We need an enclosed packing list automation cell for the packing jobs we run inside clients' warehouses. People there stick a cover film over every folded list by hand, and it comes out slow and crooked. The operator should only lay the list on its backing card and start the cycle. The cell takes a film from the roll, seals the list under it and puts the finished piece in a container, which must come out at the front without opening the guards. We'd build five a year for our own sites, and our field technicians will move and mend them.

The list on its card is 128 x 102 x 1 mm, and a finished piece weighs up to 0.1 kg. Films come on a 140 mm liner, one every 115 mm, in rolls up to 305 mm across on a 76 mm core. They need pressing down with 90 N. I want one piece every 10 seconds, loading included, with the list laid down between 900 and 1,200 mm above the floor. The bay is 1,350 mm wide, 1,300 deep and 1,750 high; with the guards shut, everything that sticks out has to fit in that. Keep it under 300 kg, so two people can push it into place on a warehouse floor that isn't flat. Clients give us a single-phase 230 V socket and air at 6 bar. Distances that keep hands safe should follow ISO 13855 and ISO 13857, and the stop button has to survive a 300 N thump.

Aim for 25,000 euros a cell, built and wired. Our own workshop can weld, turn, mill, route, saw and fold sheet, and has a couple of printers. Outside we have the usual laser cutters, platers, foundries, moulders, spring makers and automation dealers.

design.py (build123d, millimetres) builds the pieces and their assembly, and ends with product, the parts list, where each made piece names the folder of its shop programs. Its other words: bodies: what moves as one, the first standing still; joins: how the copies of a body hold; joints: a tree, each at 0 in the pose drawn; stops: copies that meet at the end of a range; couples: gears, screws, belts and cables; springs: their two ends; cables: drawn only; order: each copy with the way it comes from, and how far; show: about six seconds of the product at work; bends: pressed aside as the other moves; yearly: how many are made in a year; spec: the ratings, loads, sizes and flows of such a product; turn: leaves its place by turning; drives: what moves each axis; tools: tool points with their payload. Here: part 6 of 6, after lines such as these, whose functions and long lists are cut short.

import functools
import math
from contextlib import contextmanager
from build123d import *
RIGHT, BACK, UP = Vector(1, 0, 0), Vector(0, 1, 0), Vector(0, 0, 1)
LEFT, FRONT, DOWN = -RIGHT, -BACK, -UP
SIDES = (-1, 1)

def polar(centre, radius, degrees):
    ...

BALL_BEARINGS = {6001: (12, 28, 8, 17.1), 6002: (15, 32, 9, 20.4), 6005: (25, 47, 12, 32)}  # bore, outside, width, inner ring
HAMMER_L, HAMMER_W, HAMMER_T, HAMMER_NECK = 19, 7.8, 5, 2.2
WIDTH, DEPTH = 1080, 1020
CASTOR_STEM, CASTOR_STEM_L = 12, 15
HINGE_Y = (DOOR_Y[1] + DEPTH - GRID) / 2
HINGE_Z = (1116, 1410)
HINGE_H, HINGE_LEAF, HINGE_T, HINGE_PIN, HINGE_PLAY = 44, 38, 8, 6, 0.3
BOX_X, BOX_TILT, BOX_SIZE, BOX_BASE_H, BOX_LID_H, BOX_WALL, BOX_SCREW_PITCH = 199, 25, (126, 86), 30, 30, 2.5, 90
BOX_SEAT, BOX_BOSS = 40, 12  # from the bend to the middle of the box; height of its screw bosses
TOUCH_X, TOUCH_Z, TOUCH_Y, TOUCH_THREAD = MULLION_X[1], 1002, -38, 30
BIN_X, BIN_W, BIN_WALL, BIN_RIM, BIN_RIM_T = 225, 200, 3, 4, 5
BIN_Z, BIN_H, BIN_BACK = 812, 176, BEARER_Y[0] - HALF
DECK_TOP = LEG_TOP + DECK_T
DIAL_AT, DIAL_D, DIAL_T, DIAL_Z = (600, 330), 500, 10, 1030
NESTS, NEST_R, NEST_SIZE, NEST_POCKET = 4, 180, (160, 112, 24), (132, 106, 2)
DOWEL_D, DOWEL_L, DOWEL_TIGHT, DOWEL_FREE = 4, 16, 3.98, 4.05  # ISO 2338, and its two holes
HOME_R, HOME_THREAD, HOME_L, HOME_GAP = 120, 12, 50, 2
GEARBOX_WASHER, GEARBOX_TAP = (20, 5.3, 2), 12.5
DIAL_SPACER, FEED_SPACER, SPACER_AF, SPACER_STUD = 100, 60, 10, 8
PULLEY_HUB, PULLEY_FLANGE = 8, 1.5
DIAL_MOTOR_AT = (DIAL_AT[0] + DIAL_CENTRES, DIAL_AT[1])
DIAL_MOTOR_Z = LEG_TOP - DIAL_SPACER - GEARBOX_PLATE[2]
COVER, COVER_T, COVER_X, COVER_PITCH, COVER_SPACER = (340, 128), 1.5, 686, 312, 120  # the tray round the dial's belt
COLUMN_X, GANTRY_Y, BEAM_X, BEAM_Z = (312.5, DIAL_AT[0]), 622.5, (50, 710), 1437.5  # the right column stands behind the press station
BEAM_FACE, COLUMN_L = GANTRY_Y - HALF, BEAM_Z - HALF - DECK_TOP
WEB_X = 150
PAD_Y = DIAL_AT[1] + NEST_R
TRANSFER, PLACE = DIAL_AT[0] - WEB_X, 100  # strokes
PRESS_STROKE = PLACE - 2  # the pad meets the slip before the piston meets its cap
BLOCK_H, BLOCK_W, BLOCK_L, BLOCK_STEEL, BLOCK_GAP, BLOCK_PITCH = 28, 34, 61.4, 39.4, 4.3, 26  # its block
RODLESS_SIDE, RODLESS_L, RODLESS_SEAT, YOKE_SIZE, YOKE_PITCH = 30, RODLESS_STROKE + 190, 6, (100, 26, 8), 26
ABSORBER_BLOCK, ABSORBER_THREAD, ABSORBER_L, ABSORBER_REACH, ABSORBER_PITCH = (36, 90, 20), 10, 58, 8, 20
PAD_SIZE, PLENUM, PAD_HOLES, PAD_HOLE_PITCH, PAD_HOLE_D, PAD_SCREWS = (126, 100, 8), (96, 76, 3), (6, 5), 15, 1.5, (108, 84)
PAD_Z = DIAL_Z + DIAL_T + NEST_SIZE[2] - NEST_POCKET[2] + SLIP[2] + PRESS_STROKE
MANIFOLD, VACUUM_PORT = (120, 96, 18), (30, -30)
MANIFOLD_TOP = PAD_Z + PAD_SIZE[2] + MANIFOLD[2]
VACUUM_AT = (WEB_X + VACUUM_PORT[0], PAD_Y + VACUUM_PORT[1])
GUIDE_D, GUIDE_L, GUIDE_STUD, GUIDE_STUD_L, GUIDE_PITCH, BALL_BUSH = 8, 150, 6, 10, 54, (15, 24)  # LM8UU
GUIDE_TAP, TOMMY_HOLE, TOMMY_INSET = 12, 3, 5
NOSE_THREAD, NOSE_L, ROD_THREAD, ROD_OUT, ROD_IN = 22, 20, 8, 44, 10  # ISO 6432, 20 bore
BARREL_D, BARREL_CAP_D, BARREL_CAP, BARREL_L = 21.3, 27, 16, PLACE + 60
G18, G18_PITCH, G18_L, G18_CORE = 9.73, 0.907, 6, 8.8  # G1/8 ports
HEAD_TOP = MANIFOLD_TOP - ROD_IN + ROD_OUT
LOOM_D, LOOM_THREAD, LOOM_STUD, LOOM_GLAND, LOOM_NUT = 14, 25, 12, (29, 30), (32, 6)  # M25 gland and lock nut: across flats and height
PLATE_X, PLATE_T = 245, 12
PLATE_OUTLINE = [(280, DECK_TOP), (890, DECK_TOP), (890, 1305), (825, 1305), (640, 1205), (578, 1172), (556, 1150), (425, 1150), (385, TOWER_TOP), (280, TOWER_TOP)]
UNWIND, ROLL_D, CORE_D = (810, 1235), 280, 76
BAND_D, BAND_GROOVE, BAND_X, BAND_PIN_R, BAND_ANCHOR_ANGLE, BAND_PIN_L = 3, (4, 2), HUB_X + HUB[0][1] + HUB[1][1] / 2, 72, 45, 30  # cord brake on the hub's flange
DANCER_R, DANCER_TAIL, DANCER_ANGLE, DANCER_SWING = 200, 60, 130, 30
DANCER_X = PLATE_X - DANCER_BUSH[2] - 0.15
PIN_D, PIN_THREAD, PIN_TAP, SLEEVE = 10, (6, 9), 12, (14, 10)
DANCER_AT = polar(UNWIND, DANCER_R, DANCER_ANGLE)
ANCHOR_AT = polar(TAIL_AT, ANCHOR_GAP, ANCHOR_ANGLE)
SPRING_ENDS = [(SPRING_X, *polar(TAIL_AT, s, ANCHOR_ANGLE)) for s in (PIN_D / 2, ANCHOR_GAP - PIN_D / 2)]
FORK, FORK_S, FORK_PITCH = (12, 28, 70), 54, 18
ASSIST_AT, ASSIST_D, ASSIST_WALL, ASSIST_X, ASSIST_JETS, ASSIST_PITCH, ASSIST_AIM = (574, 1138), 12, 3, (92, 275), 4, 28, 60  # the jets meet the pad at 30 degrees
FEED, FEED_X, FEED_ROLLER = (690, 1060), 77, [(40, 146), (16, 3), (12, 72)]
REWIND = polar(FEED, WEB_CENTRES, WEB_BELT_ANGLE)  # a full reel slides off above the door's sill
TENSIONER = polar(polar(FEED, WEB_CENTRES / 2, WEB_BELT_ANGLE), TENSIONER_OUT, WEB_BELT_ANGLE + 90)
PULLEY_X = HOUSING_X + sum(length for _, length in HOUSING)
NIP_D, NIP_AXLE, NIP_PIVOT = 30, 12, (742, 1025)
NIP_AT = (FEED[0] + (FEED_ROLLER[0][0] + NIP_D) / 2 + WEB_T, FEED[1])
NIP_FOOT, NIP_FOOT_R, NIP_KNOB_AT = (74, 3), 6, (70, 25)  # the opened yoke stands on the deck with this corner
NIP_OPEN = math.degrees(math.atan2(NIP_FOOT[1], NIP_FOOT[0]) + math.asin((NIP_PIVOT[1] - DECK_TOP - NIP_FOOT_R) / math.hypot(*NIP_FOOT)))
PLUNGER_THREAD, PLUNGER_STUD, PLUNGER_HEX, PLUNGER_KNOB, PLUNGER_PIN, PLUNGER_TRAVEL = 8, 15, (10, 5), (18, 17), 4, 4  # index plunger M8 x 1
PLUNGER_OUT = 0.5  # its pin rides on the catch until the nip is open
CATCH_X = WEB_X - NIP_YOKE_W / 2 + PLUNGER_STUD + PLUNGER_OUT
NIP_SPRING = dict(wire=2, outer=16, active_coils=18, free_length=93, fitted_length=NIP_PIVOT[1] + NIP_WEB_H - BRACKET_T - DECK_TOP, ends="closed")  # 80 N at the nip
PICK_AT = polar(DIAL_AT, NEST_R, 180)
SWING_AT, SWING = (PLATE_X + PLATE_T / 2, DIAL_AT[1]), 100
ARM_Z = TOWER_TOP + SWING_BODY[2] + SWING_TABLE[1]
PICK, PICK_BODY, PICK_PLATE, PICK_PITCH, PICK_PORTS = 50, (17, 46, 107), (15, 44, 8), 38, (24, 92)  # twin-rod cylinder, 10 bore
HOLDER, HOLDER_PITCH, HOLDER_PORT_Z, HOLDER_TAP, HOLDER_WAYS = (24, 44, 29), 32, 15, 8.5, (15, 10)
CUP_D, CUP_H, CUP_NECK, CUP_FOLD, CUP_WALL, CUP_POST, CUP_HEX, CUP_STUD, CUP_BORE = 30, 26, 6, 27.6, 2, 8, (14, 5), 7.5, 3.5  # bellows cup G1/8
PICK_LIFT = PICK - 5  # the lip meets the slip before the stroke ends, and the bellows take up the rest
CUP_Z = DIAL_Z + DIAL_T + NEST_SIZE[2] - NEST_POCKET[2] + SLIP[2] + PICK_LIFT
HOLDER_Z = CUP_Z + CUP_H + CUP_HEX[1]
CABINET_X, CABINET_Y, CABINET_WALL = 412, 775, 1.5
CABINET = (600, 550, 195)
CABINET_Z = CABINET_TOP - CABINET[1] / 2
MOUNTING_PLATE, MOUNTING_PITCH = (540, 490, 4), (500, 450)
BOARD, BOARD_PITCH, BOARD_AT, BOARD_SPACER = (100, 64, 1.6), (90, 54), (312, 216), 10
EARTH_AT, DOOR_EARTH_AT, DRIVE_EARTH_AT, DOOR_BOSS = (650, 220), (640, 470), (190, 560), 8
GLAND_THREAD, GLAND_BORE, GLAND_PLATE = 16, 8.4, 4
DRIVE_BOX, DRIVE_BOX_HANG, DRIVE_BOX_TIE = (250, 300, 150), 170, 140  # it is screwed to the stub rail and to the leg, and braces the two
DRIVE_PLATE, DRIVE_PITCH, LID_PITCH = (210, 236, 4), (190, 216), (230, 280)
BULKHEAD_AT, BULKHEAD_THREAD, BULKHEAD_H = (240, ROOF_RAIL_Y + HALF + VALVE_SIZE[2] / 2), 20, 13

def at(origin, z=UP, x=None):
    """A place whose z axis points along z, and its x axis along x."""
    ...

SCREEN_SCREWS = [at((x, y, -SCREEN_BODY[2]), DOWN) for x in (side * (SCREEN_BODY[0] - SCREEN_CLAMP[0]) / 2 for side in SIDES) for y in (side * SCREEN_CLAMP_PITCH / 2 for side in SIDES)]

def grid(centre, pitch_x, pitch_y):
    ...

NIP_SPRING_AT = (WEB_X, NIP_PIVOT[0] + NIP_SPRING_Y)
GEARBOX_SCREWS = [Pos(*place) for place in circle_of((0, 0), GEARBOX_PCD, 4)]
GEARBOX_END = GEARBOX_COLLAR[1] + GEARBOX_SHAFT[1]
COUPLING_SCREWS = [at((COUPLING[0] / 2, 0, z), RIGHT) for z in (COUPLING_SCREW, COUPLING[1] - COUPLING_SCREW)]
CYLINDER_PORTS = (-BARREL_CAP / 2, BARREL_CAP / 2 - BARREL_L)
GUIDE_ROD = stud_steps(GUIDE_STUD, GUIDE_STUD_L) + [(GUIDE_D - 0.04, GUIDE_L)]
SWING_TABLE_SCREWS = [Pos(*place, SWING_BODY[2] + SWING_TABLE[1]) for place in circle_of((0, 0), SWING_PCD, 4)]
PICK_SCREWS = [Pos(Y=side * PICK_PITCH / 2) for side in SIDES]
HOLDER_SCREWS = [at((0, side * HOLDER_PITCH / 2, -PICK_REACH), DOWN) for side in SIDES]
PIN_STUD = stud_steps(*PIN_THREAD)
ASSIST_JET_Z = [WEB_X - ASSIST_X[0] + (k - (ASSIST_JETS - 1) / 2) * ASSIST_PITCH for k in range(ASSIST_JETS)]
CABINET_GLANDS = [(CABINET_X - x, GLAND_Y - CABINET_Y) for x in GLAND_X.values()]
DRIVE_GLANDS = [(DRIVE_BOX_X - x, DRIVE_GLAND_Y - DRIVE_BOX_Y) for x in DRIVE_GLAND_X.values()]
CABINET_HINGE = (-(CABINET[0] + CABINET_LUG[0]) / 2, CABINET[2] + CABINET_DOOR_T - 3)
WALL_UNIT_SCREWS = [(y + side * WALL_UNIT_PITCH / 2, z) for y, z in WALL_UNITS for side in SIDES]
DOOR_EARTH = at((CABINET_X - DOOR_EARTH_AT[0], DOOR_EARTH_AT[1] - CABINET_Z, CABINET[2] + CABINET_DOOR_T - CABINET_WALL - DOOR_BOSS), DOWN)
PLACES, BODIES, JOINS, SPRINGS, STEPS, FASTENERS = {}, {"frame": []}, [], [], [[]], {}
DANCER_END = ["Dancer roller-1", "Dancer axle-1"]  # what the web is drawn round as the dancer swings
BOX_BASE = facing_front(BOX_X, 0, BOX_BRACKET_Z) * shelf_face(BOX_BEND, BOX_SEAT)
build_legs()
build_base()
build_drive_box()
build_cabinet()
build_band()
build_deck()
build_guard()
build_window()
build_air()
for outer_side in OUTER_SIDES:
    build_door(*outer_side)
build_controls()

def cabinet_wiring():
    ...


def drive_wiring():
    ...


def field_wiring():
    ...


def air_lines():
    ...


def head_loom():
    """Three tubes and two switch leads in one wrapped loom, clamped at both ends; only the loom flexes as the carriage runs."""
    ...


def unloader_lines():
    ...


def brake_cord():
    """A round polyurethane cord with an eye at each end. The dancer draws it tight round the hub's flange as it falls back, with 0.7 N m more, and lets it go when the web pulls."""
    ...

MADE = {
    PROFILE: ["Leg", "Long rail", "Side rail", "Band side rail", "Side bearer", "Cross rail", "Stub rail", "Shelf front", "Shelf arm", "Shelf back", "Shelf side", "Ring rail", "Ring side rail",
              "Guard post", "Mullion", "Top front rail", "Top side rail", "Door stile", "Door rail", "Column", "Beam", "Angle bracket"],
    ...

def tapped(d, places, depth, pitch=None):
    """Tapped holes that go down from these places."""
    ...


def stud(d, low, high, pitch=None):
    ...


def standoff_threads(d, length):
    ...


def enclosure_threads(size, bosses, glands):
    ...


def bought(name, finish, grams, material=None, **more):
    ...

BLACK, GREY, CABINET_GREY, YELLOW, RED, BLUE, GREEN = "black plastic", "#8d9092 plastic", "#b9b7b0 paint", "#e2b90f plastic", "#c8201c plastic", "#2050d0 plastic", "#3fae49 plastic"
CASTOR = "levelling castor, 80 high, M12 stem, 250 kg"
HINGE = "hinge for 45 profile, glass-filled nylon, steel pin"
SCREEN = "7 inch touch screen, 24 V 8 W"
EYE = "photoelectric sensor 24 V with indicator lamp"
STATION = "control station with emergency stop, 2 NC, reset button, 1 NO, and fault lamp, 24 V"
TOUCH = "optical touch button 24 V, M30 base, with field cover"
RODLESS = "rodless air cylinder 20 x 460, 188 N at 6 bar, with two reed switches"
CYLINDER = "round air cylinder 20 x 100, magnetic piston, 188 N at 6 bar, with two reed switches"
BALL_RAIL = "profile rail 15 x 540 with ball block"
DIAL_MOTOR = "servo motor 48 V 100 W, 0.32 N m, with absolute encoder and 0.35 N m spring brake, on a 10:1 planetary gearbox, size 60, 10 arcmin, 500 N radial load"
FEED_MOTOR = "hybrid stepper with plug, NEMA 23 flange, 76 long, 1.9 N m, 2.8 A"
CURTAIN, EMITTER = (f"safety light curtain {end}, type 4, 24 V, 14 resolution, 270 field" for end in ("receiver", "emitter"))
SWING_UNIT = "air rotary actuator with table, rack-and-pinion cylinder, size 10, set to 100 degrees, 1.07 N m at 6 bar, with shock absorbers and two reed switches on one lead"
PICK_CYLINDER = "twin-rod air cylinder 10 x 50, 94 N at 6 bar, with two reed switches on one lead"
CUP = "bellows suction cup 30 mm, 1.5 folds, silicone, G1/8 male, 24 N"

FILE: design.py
PLUNGER = "sprung latch pin with knob, body M8 x 1, pin 4, stroke 4, 4 to 10 N"
TENSIONER_UNIT = "idler pulley HTD 5M, 20 teeth, for a 9 belt, with ball bearings on a tapped stud"
PULLEY_SCREW = tapped(4, [at((10, 0, PULLEY_HUB / 2), RIGHT)], 4)
BOUGHT = {
    "End cap": bought("end cap for profile 45 x 45", BLACK, 9, "PA6"),
    "Castor": bought(CASTOR, "black paint", 480, "aluminium A380", threads=stud(CASTOR_STEM, 0, CASTOR_STEM_L)),
    "Castor thumb wheel": bought(CASTOR, RED, 20, "PA6"), "Castor pad": bought(CASTOR, "black rubber", 70), "Castor wheel": bought(CASTOR, BLACK, 25, "PA6"),
    "Hinge post leaf": bought(HINGE, BLACK, 28, "PA6-GF30"), "Hinge door leaf": bought(HINGE, BLACK, 20, "PA6-GF30"),
    "Handle": bought("bridge handle, 132 centres", BLACK, 70, "PA6-GF30"),
    "Door switch": bought("coded magnetic guard switch, 2 NC, 24 V", "aluminium", 45), "Door catch": bought("magnetic door catch, 30 N, with switch actuator", "aluminium", 70),
    "Warning sign": bought("self-adhesive safety sign", "white plastic", 7, "PVC"),
    "Touch screen": bought(SCREEN, BLACK, 520, "ABS", threads=tapped(4, SCREEN_SCREWS, 8)), "Screen glass": bought(SCREEN, "#27364d plastic", 40, "glass"), "Screen clamp": bought("panel mounting clamp for the touch screen", "zinc steel", 12, "steel DC01"),
    "Sample pouch": bought("self-adhesive document pouch", "white plastic", 16, "PVC"), "Sample card": bought("packing list card", YELLOW, 5, "card"),
    "Photo eye": bought(EYE, BLACK, 35, "ABS"), "Photo eye lamp": bought(EYE, BLUE, 1, "PC"), "Tie mount": bought("self-adhesive cable tie mount", "white plastic", 3, "PA6"),
    "Light curtain": bought(CURTAIN, "black paint", 320, "aluminium 6063-T6"), "Curtain emitter": bought(EMITTER, "black paint", 320, "aluminium 6063-T6"),
    "Curtain lamp": bought(CURTAIN, GREEN, 0.1, "PC"), "Curtain alarm lamp": bought(CURTAIN, RED, 0.1, "PC"),
    "Screen lamp": bought(SCREEN, "#c9762a plastic", 0.1, "PC"), "Touch lamp": bought(TOUCH, GREEN, 0.1, "PC"), "Lid screw": bought(STATION, "zinc steel", 0.5),
    "Button box": bought(STATION, BLACK, 110, "PC", threads=tapped(4, [at((side * BOX_SCREW_PITCH / 2, 0, 0), DOWN) for side in SIDES], BOX_BOSS - 1)),
    "Button box lid": bought(STATION, "#d5d5d2 plastic", 70, "PC"), "Stop collar": bought(STATION, YELLOW, 55), "Stop button": bought(STATION, RED, 12),
    "Reset collar": bought(STATION, BLACK, 40), "Reset button": bought(STATION, BLUE, 3), "Fault lamp": bought(STATION, RED, 1),
    "Touch hood": bought(TOUCH, BLACK, 50, "PP"), "Touch button": bought(TOUCH, BLACK, 90, "PC", threads=stud(TOUCH_THREAD, -20, 0, 1.5)),
    "Touch button nut": bought("lock nut M30 x 1.5, nylon", BLACK, 4, "PA6", threads=tapped(TOUCH_THREAD, [Pos(Z=6)], 6, 1.5)),
    "Bin": bought("hopper-front storage bin", YELLOW, 480, "PP"),
    "Grommet": bought("rubber grommet for a 30 hole", "black rubber", 5, "rubber"), "Field distributor": bought("sensor distributor box, 5 x M12, 4 poles, with a 12-pole M23 trunk socket, 24 V 4 A", BLACK, 240, "PA6"),
    "Safety distributor": bought("passive safety distributor box, 5 x M12, 8 poles, with a 26-pole M23 trunk socket, 24 V 2 A", YELLOW, 260, "PA6"),
    "Packing slip": bought("folded packing list on its self-adhesive backing card", "white plastic", 8, "card", prop=True),

    "Dowel pin": {"bought": f"ISO2338 {DOWEL_D}x{DOWEL_L}"}, "Key": bought("parallel key DIN 6885 A 8 x 7 x 20", "steel", 8, "steel C45"),
    "Home switch": bought("inductive switch M12 x 50, 24 V, with lock nut", "nickel", 30, threads=stud(HOME_THREAD, -HOME_L, 0, 1)),
    "Dial pulley": bought("timing pulley HTD 5M, 72 teeth, for a 15 belt, bore 25 with keyway", "aluminium", 520, "aluminium 6061-T6"),
    "Motor pulley": bought("timing pulley HTD 5M, 18 teeth, for a 15 belt, bore 14 with keyway, steel", "blackened steel", 80, "steel C45"),
    "Gearbox key": bought("parallel key DIN 6885 A 5 x 5 x 20", "steel", 3.7, "steel C45"), "Gearbox washer": bought("shaft end washer 20 x 5.3 x 2", "zinc steel", 4.6, "mild steel S235"),
    "Tensioner stud": bought(TENSIONER_UNIT, "zinc steel", 20, threads=tapped(6, [at((0, 0, 0), DOWN)], 14)), "Tensioner pulley": bought(TENSIONER_UNIT, "aluminium", 45),
    "Band pin": {"bought": f"ISO2338 {DOWEL_D}x{BAND_PIN_L}"},
    "Swing unit": bought(SWING_UNIT, "aluminium", 490), "Swing table": bought(SWING_UNIT, "aluminium", 80, threads=tapped(5, SWING_TABLE_SCREWS, 8)),
    "Pick cylinder": bought(PICK_CYLINDER, "aluminium", 170, threads=tapped(4, PICK_SCREWS, 8)), "Pick rods": bought(PICK_CYLINDER, "chrome", 65, threads=tapped(4, HOLDER_SCREWS, PICK_PLATE[2])),
    "Cup fitting": bought(CUP, "nickel", 9, threads=stud(G18, 0, CUP_STUD, G18_PITCH)), "Suction cup": bought(CUP, "#d9dbd6 rubber", 5, "silicone"),
    "Loom gland": bought("cable gland M25 x 1.5, nylon", GREY, 18, "PA6", threads=stud(LOOM_THREAD, -LOOM_STUD, 0, 1.5)),
    "Loom nut": bought("lock nut M25 x 1.5, nylon", GREY, 3, "PA6", threads=tapped(LOOM_THREAD, [Pos(Z=LOOM_NUT[1])], LOOM_NUT[1], 1.5)),
    "Web pulley": bought("timing pulley HTD 5M, 20 teeth, for a 9 belt, bore 12", "aluminium", 30, "aluminium 6061-T6", threads=PULLEY_SCREW),
    "Dial belt": bought("timing belt HTD 600-5M-15", "black rubber", 37, "rubber"), "Web belt": bought("timing belt HTD 825-5M-9", "black rubber", 30, "rubber"),
    "Dial motor": bought(DIAL_MOTOR, "black paint", 1850, threads=tapped(5, GEARBOX_SCREWS, 10)), "Dial motor shaft": bought(DIAL_MOTOR, "steel", 70, threads=tapped(5, [Pos(Z=GEARBOX_END)], GEARBOX_TAP)),
    "Feed motor": bought(FEED_MOTOR, "black paint", 1040), "Feed motor shaft": bought(FEED_MOTOR, "steel", 10),
    "Long standoff": bought("hexagon standoff M6 x 100, male and female, steel", "zinc steel", 66, "mild steel S235", threads=standoff_threads(6, DIAL_SPACER)),
    "Cover standoff": bought("hexagon standoff M6 x 120, male and female, steel", "zinc steel", 79, "mild steel S235", threads=standoff_threads(6, COVER_SPACER)),
    "Short standoff": bought("hexagon standoff M6 x 60, male and female, steel", "zinc steel", 39, "mild steel S235", threads=standoff_threads(6, FEED_SPACER)),
    "Board standoff": bought("hexagon standoff M3 x 10, male and female, brass", "brass", 2, "brass C360", threads=standoff_threads(3, BOARD_SPACER)),
    **{f"{ring} ring {size}": {"bought": f"BEARING {size}"} for ring in ("Inner", "Outer") for size in BALL_BEARINGS},
    "Ball rail": bought(BALL_RAIL, "steel", 780), "Rail block": bought(BALL_RAIL, "steel", 180, threads=tapped(4, [Pos(x, y, BLOCK_H) for x, y in grid((0, 0), BLOCK_PITCH, BLOCK_PITCH)], 7)),
    "Transfer cylinder": bought(RODLESS, "aluminium", 900), "Transfer reed switch": bought(RODLESS, BLACK, 5),
    "Transfer yoke": bought(RODLESS, "aluminium", 150, threads=tapped(4, [Pos(side * YOKE_PITCH / 2, 0, RODLESS_SIDE + YOKE_SIZE[2]) for side in SIDES], 7)),
    "Shock absorber": bought("shock absorber M10 x 1 with stop collar and lock nut", "blackened steel", 25, threads=stud(ABSORBER_THREAD, 4, ABSORBER_L, 1)),
    "Ball bush": bought("linear ball bush LM8UU", "steel", 13),
    "Place cylinder": bought(CYLINDER, "stainless steel", 172, threads=stud(NOSE_THREAD, 0, NOSE_L, 1.5) + tapped(G18, [at((0, BARREL_CAP_D / 2, z), BACK) for z in CYLINDER_PORTS], G18_L + 1, G18_PITCH)),
    "Piston rod": bought(CYLINDER, "chrome", 85, threads=stud(ROD_THREAD, ROD_OUT - 20, ROD_OUT)), "Place reed switch": bought(CYLINDER, BLACK, 5),
    "Rod nut": {"bought": "ISO4035 M8"}, "Push-in fitting": bought("push-in fitting G1/8 for 6 tube", "nickel", 11, threads=stud(G18, -G18_L, 0, G18_PITCH)),
    "Thumb screw": bought("knurled thumb screw DIN 464 M4 x 16", "zinc steel", 9, threads=stud(4, 0, 16)),
    "Film roll": bought("roll of adhesive cover films on liner, wound films-in (FINAT 5 to 8), 140 wide, 76 core", "white plastic", 7000, "PP", prop=True),
    "Liner roll": bought("spent liner, wound up on the mandrel", "white plastic", 450, "card", prop=True),
    "Web": bought("liner web with cover films", "white plastic", 30, "PET", prop=True, flexible=True),
    "Knurled nut": {"bought": "DIN466 M8"}, "Washer": {"bought": "ISO7089 M6"}, "Nest washer": {"bought": "ISO7089 M5"},
    "Large washer": bought("large washer ISO 7093, M6", "zinc steel", 2.8, "mild steel S235"),
    **{f"Toothed washer M{d}": bought(f"toothed lock washer DIN 6798 A, M{d}", "zinc steel", grams, "spring steel") for d, grams in ((4, 0.25), (6, 0.45), (8, 0.8))},
    "Cable bush": bought("rubber grommet for a 10 hole", "black rubber", 0.7, "rubber"), "Post bush": bought("rubber cable bush 4 x 7 x 17", "black rubber", 0.6, "rubber"),
    "Dancer bush": bought("flanged composite bush 20 x 23 x 11.5", "bronze", 12), "Stop sleeve": bought("rubber sleeve 10 x 14 x 10", "black rubber", 1, "rubber"),
    "Fork sensor": bought("ultrasonic label fork sensor 24 V", BLACK, 35, threads=tapped(4, [at((0, side * FORK_PITCH / 2, 0), DOWN) for side in SIDES], 10)),
    "Tube union": bought("push-in reducing union, 12 to 6 tube", BLACK, 12), "Coupling": bought("beam coupling 25 x 30, bores 12 and 8, for set screws", "aluminium", 30, threads=tapped(4, COUPLING_SCREWS[:1], 6.5) + tapped(4, COUPLING_SCREWS[1:], 8.5)),
    "Nip plunger": bought(PLUNGER, "zinc steel", 6, threads=stud(PLUNGER_THREAD, -PLUNGER_STUD, 0, 1)), "Nip knob": bought(PLUNGER, BLACK, 6), "Plunger nut": {"bought": "ISO4035 M8x1"},
    "Nip roller": bought("urethane roller 30 x 142 with plain bushes, bore 12", "#b5651d plastic", 130, "TPU"),
    "Control cabinet": bought("steel control enclosure 600 x 550 x 210, body", CABINET_GREY, 9500, "steel DC01",
                              threads=enclosure_threads(CABINET, MOUNTING_PITCH, CABINET_GLANDS) + tapped(4, [at((-CABINET[0] / 2, y, z), LEFT) for y, z in WALL_UNIT_SCREWS], 6)),
    "Cabinet door": bought("door with lock for steel control enclosure 600 x 550", CABINET_GREY, 4200, "steel DC01", threads=tapped(4, [DOOR_EARTH], DOOR_BOSS - 1)),
    "Door gasket": bought("self-adhesive foam gasket 8 x 6", "black rubber", 20, "foam"), "Cabinet hinge pin": bought("pull-out hinge pin 6 x 42", "zinc steel", 11, "mild steel S235"),
    "Drive box": bought("steel terminal enclosure 250 x 300 x 150, body", CABINET_GREY, 2900, "steel DC01",
                        threads=enclosure_threads(DRIVE_BOX, DRIVE_PITCH, DRIVE_GLANDS) + tapped(4, [Pos(x, y, DRIVE_BOX[2]) for x, y in grid((0, 0), *LID_PITCH)], 12)),
    "Drive box lid": bought("lid for steel terminal enclosure 250 x 300", CABINET_GREY, 880, "steel DC01"),
    "DIN rail": bought("top-hat rail 35 x 7.5, EN 60715", "zinc steel", 165, "steel DC01"), "Wire duct": bought("slotted wiring duct 40 x 60", GREY, 170, "PVC"),
    "Breaker": bought("two-pole circuit breaker 230 V 6 A, curve C", "white plastic", 220, "PA6"), "Control supply": bought("DIN rail power supply, 230 V to 24 V 5 A, 120 W", GREY, 600, "PC"),
    **{name: bought("contactor 230 V 9 A, coil 24 V, with mirror contact", GREY, 350, "PA6") for name in ("Contactor", "Second contactor")},
    "Safety relay": bought("configurable safety relay 24 V, four two-channel inputs, reset and feedback inputs, two instant and two delayed safety outputs", YELLOW, 280, "PA6"),
    "Controller": bought("programmable controller 24 V, 24 inputs, 20 outputs, 2 pulse trains", GREY, 420, "PC"), "Terminal row": bought("row of 22 double-deck terminal blocks, 2.5 mm2, four of them earthed to the rail", GREY, 340, "PA6"),
    "Motor supply": bought("enclosed power supply, 230 V to 48 V 7.3 A, 350 W", "aluminium", 760),
    "Dial driver": bought("servo driver 48 V 10 A peak, with brake output, quick stop and safe torque off", "black paint", 380), "Feed driver": bought("stepper driver 48 V 4.2 A", "black paint", 280),
    **{f"Earth lug M{d}": bought(f"ring terminal M{d} for the earth wire", "tin", grams, "copper") for d, grams in ((4, 0.5), (6, 0.8))},
    "Cable gland": bought("cable gland M16 x 1.5, nylon", GREY, 7, "PA6", threads=stud(GLAND_THREAD, -8, 0, 1.5)),
    "Mains inlet": bought("flanged mains inlet 230 V 16 A with earth", BLUE, 90), "Isolator": bought("lockable main switch 230 V 16 A", RED, 120),
    "Valve terminal": bought("valve terminal 24 V: four 5/3 exhaust-centre valves with pilot checks and throttles, one 3/2 valve, two latching vacuum ejectors with switches, eight inputs", "aluminium", 1400),
    "Bulkhead elbow": bought("push-in bulkhead elbow M20, 12 to 8 tube", BLACK, 40, threads=stud(BULKHEAD_THREAD, -16, 0, 1.5)),
    "Bulkhead nut": bought("lock nut M20 x 1.5", "nickel", 10, threads=tapped(BULKHEAD_THREAD, [Pos(Z=6)], 6, 1.5)),
    "Service unit": bought("air service unit 1/4: shut-off valve, filter regulator and dump valve 24 V", GREY, 850),
    **{f"Hammer nut M{d}": bought(f"hammer nut for slot 8, M{d}, steel", "zinc steel", 4.6, "mild steel S235", threads=tapped(d, [Pos(Z=HAMMER_NECK)], HAMMER_NECK + HAMMER_T)) for d in (4, 5, 6)}}
PIECES = {name: {"folder": name.lower().replace(" ", "_"), "material": material, "finish": finish} for (material, finish), names in MADE.items() for name in names}
PIECES["Guide rod"]["threads"] = stud(GUIDE_STUD, 0, GUIDE_ROD[0][1])
PIECES["Manifold"]["threads"] = tapped(GUIDE_STUD, [Pos(side * GUIDE_PITCH / 2, 0, MANIFOLD[2]) for side in SIDES], GUIDE_TAP) + tapped(ROD_THREAD, [Pos(Z=MANIFOLD[2])], ROD_IN + 1)
PIECES["Core blade"]["flexible"] = PIECES["Clasp"]["flexible"] = True
PIECES["Anchor pin"]["threads"] = stud(PIN_THREAD[0], 0, PIN_STUD[0][1])
PIECES["Web plate"]["threads"] = tapped(PIN_THREAD[0], [Pos(ANCHOR_AT[0] - PLATE_OUTLINE[0][0], ANCHOR_AT[1] - DECK_TOP, PLATE_T)], PLATE_T)


def joint(name, kind, origin, axis, on="frame", moves=None, **more):
    return {"name": name, "type": kind, "on": on, "moves": moves or name, "at": list(origin), "axis": list(axis), **more}


CABINET_OPEN = 172  # degrees, where the door meets the leg
FEED_TURN = 330  # degrees for one film
SLIP_FALL = 9  # from the cup onto the chute's ramp

product = {
    "name": "Packing-list automation cell",
    "yearly": 5,
    "pieces": PIECES | BOUGHT | FASTENERS,
    "bodies": BODIES,
    "joins": JOINS,
    "joints": [
        joint("dial", "hinge", (*DIAL_AT, DIAL_Z), UP),
        joint("dial motor", "hinge", (*DIAL_MOTOR_AT, DIAL_MOTOR_Z), UP),
        joint("transfer", "slide", (WEB_X, BEAM_FACE, BEAM_Z), RIGHT, moves="carriage", range=[0, TRANSFER]),
        joint("place", "slide", (WEB_X, PAD_Y, HEAD_TOP), DOWN, on="carriage", moves="pad", range=[0, PLACE]),
        joint("swing", "hinge", (*SWING_AT, ARM_Z), DOWN, moves="arm", range=[0, SWING]),
        joint("pick", "slide", (*PICK_AT, ARM_Z), DOWN, on="arm", moves="cup", range=[0, PICK]),
        # The finished slip only lies in the left nest; the cup lifts it, and carries it to the chute
        joint("slip", "turn-slide", (*SWING_AT, CUP_Z - PICK_LIFT), UP, range={"slide": [0, PICK], "turn": [-SWING, 0]}, after={"slip.slide": PICK_LIFT}, loose=True),
        joint("feed", "hinge", (WEB_X, *FEED), LEFT),
        joint("rewind", "hinge", (WEB_X, *REWIND), LEFT),
        joint("tensioner", "hinge", (PULLEY_X, *TENSIONER), LEFT),
        joint("unwind", "hinge", (WEB_X, *UNWIND), LEFT, holds_by=["Felt washer-2", "Pressure disc-2"]),
        joint("dancer", "hinge", (DANCER_X, *UNWIND), RIGHT, range=[0, DANCER_SWING]),
        joint("dancer roller", "hinge", (WEB_X, *DANCER_AT), RIGHT, on="dancer"),
        joint("nip", "hinge", (WEB_X, *NIP_PIVOT), LEFT, range=[0, NIP_OPEN]),
        joint("nip roller", "hinge", (WEB_X, *NIP_AT), RIGHT, on="nip"),
        joint("nip latch", "slide", (CATCH_X, NIP_PIVOT[0] + NIP_KNOB_AT[0], NIP_PIVOT[1] + NIP_KNOB_AT[1]), RIGHT, on="nip", range=[0, PLUNGER_TRAVEL - PLUNGER_OUT], after={"nip": NIP_OPEN}),
        joint("left door", "hinge", (-HINGE_T, HINGE_Y, HINGE_Z[0]), DOWN, range=[0, 180], holds_by="hand"),
        joint("right door", "hinge", (WIDTH + HINGE_T, HINGE_Y, HINGE_Z[0]), UP, range=[0, 180], holds_by="hand"),
        joint("cabinet door", "hinge", (CABINET_X - CABINET_HINGE[0], CABINET_Y + CABINET_HINGE[1], CABINET_Z), DOWN, range=[0, CABINET_OPEN], holds_by="hand"),
        joint("bin", "slide", (BIN_X, 0, BIN_Z + BIN_H), FRONT, range=[0, BIN_BACK], comes_out=True)],
    "stops": [
        {"joint": "transfer", "at": 0, "between": ["Carriage plate-1", "Shock absorber-1"]},
        {"joint": "transfer", "at": TRANSFER, "between": ["Carriage plate-1", "Shock absorber-2"]},
        *[{"joint": "place", "at": end, "between": ["Piston rod-1", "Place cylinder-1"]} for end in (0, PLACE)],
        *[{"joint": "pick", "at": end, "between": ["Pick rods-1", "Pick cylinder-1"]} for end in (0, PICK)],
        *[{"joint": "dancer", "at": end, "between": ["Stop sleeve-1", "Web plate-1"]} for end in (0, DANCER_SWING)],
        *[{"joint": f"{side} door", "at": 0, "between": [f"Door catch-{k}", f"Door switch-{k}"]} for k, side in ((1, "left"), (2, "right"))],
        *[{"joint": f"{side} door", "at": 180, "between": [f"Hinge door leaf-{k}", f"Hinge post leaf-{k}"]} for k, side in ((1, "left"), (3, "right"))],
        {"joint": "nip", "at": NIP_OPEN, "between": ["Nip yoke-1", "Deck-1"]}],
    "couples": [
        {"follows": "dial motor", "drive": "dial", "between": ["Motor pulley-1", "Dial pulley-1"], "belt": "Dial belt-1"},
        {"follows": "rewind", "drive": "feed", "between": ["Web pulley-2", "Web pulley-1"], "belt": "Web belt-1"},
        {"follows": "tensioner", "drive": "feed", "between": ["Tensioner pulley-1", "Web pulley-1"], "belt": "Web belt-1"},
        {"follows": "nip roller", "drive": "feed", "between": ["Nip roller-1", "Feed roller-1"], "friction": True}],
    "springs": SPRINGS + [
        {"copy": "Dancer spring-1", "from": ["dancer", list(SPRING_ENDS[0])], "to": ["frame", list(SPRING_ENDS[1])]},
        {"copy": "Nip spring-1", "from": ["frame", [*NIP_SPRING_AT, DECK_TOP]], "to": ["nip", [*NIP_SPRING_AT, DECK_TOP + NIP_SPRING["fitted_length"]]]}],
    "bends": [["Web-1", name] for name in DANCER_END],
    "drives": [
        # The dial: 0.32 N m x 10 x 4 x 0.9; the driver limits it to 18 N m, 72 N at the rim
        {"joint": "dial", "by": ["Dial motor-1", "Dial motor shaft-1"], "rated": 11.5, "peak": 18, "speed": 180, "brake": True},
        {"joint": "feed", "by": ["Feed motor-1", "Feed motor shaft-1"], "rated": 0.9, "peak": 1.5, "speed": 730},
        # The cylinders: rated at the 3 bar that they work at, peak at 6 bar. The figures of place and pick are those of the stroke down; they lift with 79 and 30 N
        {"joint": "transfer", "by": ["Transfer cylinder-1", "Transfer yoke-1"], "rated": 94, "peak": 188, "speed": 500},
        {"joint": "place", "by": ["Place cylinder-1", "Piston rod-1"], "rated": 90, "peak": 188, "speed": 300},
        {"joint": "swing", "by": ["Swing unit-1", "Swing table-1"], "rated": 0.53, "peak": 1.07, "speed": 100},
        {"joint": "pick", "by": ["Pick cylinder-1", "Pick rods-1"], "rated": 47, "peak": 94, "speed": 200}],
    "tools": [{"on": "Vacuum pad-1", "at": [WEB_X, PAD_Y, PAD_Z], "payload_kg": 0.1}, {"on": "Suction cup-1", "at": [*PICK_AT, CUP_Z], "payload_kg": 0.1}],
    # Supply rails:
    #   230 V 6 A: inlet, main switch, breaker; from there to the control supply and through both contactors, in series, to the motor supply.
    #   Earth: inlet to the screw on the mounting plate, and through the rails to the terminal row; from there one wire each to the frame and the cabinet door.
    #     The drive box gets it by the mains cable's third core, at the motor supply's terminal, and by a wire from there to the screw on its plate.
    #   48 V 7.3 A: motor supply to the servo driver and the stepper driver, in 1.5 mm2.
    #   24 V 5 A: control supply to the fuse board; its three fused outputs feed controller, screen and valves (2 A), field devices (1 A) and safety relay (1 A).
    #   Air: 6 bar in, 3 bar after the service unit's regulator; cream hose, bulkhead elbow, valve terminal.
    # Dial motor (2.8 A, 4.5 A at its limit): motor and brake in 6 x 0.75 mm2, and the encoder in a cable of its own, from the servo driver. Feed motor (2.8 A): 4 x 0.75 mm2 from the stepper driver.
    #   The step cable brings the controller's two pulse trains and the safety relay's stop and torque-off signals, and takes back the dial's in-position signal, which the head and the unloader wait for.
    # Transfer, place, swing and pick: one 5/3 valve each; without current it vents both lines, and the pilot checks shut the air in, so that the axis stands where it is.
    #   Assist tube: the 3/2 valve. Pad and cup: one latching ejector each, which holds its vacuum without current. The eight reed switches plug into the valve terminal, and the valve cable joins it to the controller.
    # Home switch, fork sensor: field distributor, 12-core trunk, terminal row, controller inputs.
    # Control station (7 cores: two stop channels, reset, fault lamp, 0 V), both door switches (4 each) and both curtain bars (8 in all): safety distributor, 25-core trunk, terminal row, safety relay.
    #   The fault lamp is driven by a controller output.
    #   Curtain, stop button or open door: the instant outputs cut the four 5/3 valves and the feed driver's enable, and the servo brakes the dial in 45 ms and 4 degrees; 0.1 s later its torque is cut and its brake falls in.
    #   After the curtain the outputs return by themselves, the encoder has kept the dial's place, and the touch button starts the next cycle. The head is 400 and the cup 255 behind the beams, where ISO 13855 asks 240 for 0.12 s.
    #   Stop button or open door also drop both contactors and the dump valve, until the reset button is pressed; the contactors' mirror contacts lie in the reset circuit.
    # Touch screen: screen cable to the controller. The feed has no brake or encoder, and there is no fan.
    # The cores that run side by side between two units are drawn as one cable
    "cables": cabinet_wiring() + drive_wiring() + field_wiring() + air_lines() + head_loom() + unloader_lines() + brake_cord(),
    "order": STEPS[0],
    "show": [
        {"move": {"feed": FEED_TURN, "unwind": 47, "dancer": 12}, "seconds": 1.2},
        {"move": {"transfer": TRANSFER, "dancer": 0, "pick": PICK_LIFT}, "seconds": 1.2},
        {"move": {"place": PRESS_STROKE, "pick": 0, "slip.slide": PICK_LIFT}, "seconds": 0.6},
        {"move": {"place": 0}, "seconds": 0.5},
        {"move": {"transfer": 0, "swing": SWING, "slip.turn": -SWING}, "seconds": 1.3},
        {"move": {"slip.slide": PICK_LIFT - SLIP_FALL}, "seconds": 0.2},
        {"move": {"swing": 0, "dial": 360 / NESTS, "feed": 2 * FEED_TURN, "unwind": 94}, "seconds": 1.3}],
    "spec": {
        "grams": 210000,
        "volts": 230, "watts": 470,
        "loads": [
            {"on": "Nest-2", "newtons": 188, "way": list(DOWN)},
            {"on": "Stop button-1", "newtons": 300, "way": list(-BOX_BASE.z_axis.direction)},
            {"joint": "dial", "newton_metres": 18}],
        "flows": [
            # Pad and cup suck: their pressures lie below the room's
            {"of": "air", "bar": 0.8, "in": [WEB_X - PAD_HOLE_PITCH / 2, PAD_Y, PAD_Z + 1], "out": [*VACUUM_AT, MANIFOLD_TOP + 14], "bore": 1},
            {"of": "air", "bar": 0.6, "in": [*PICK_AT, HOLDER_Z - CUP_HEX[1]], "out": [PICK_AT[0] - HOLDER[0] / 2 - 14, PICK_AT[1], HOLDER_Z + HOLDER_PORT_Z], "bore": 3},
            {"of": "air", "bar": 2, "in": [ASSIST_X[1] + 17, *ASSIST_AT], "out": [ASSIST_X[0] + ASSIST_JET_Z[0], *polar(ASSIST_AT, ASSIST_D / 2 - 0.5, 90 + ASSIST_AIM)], "bore": 0.8}]},
}
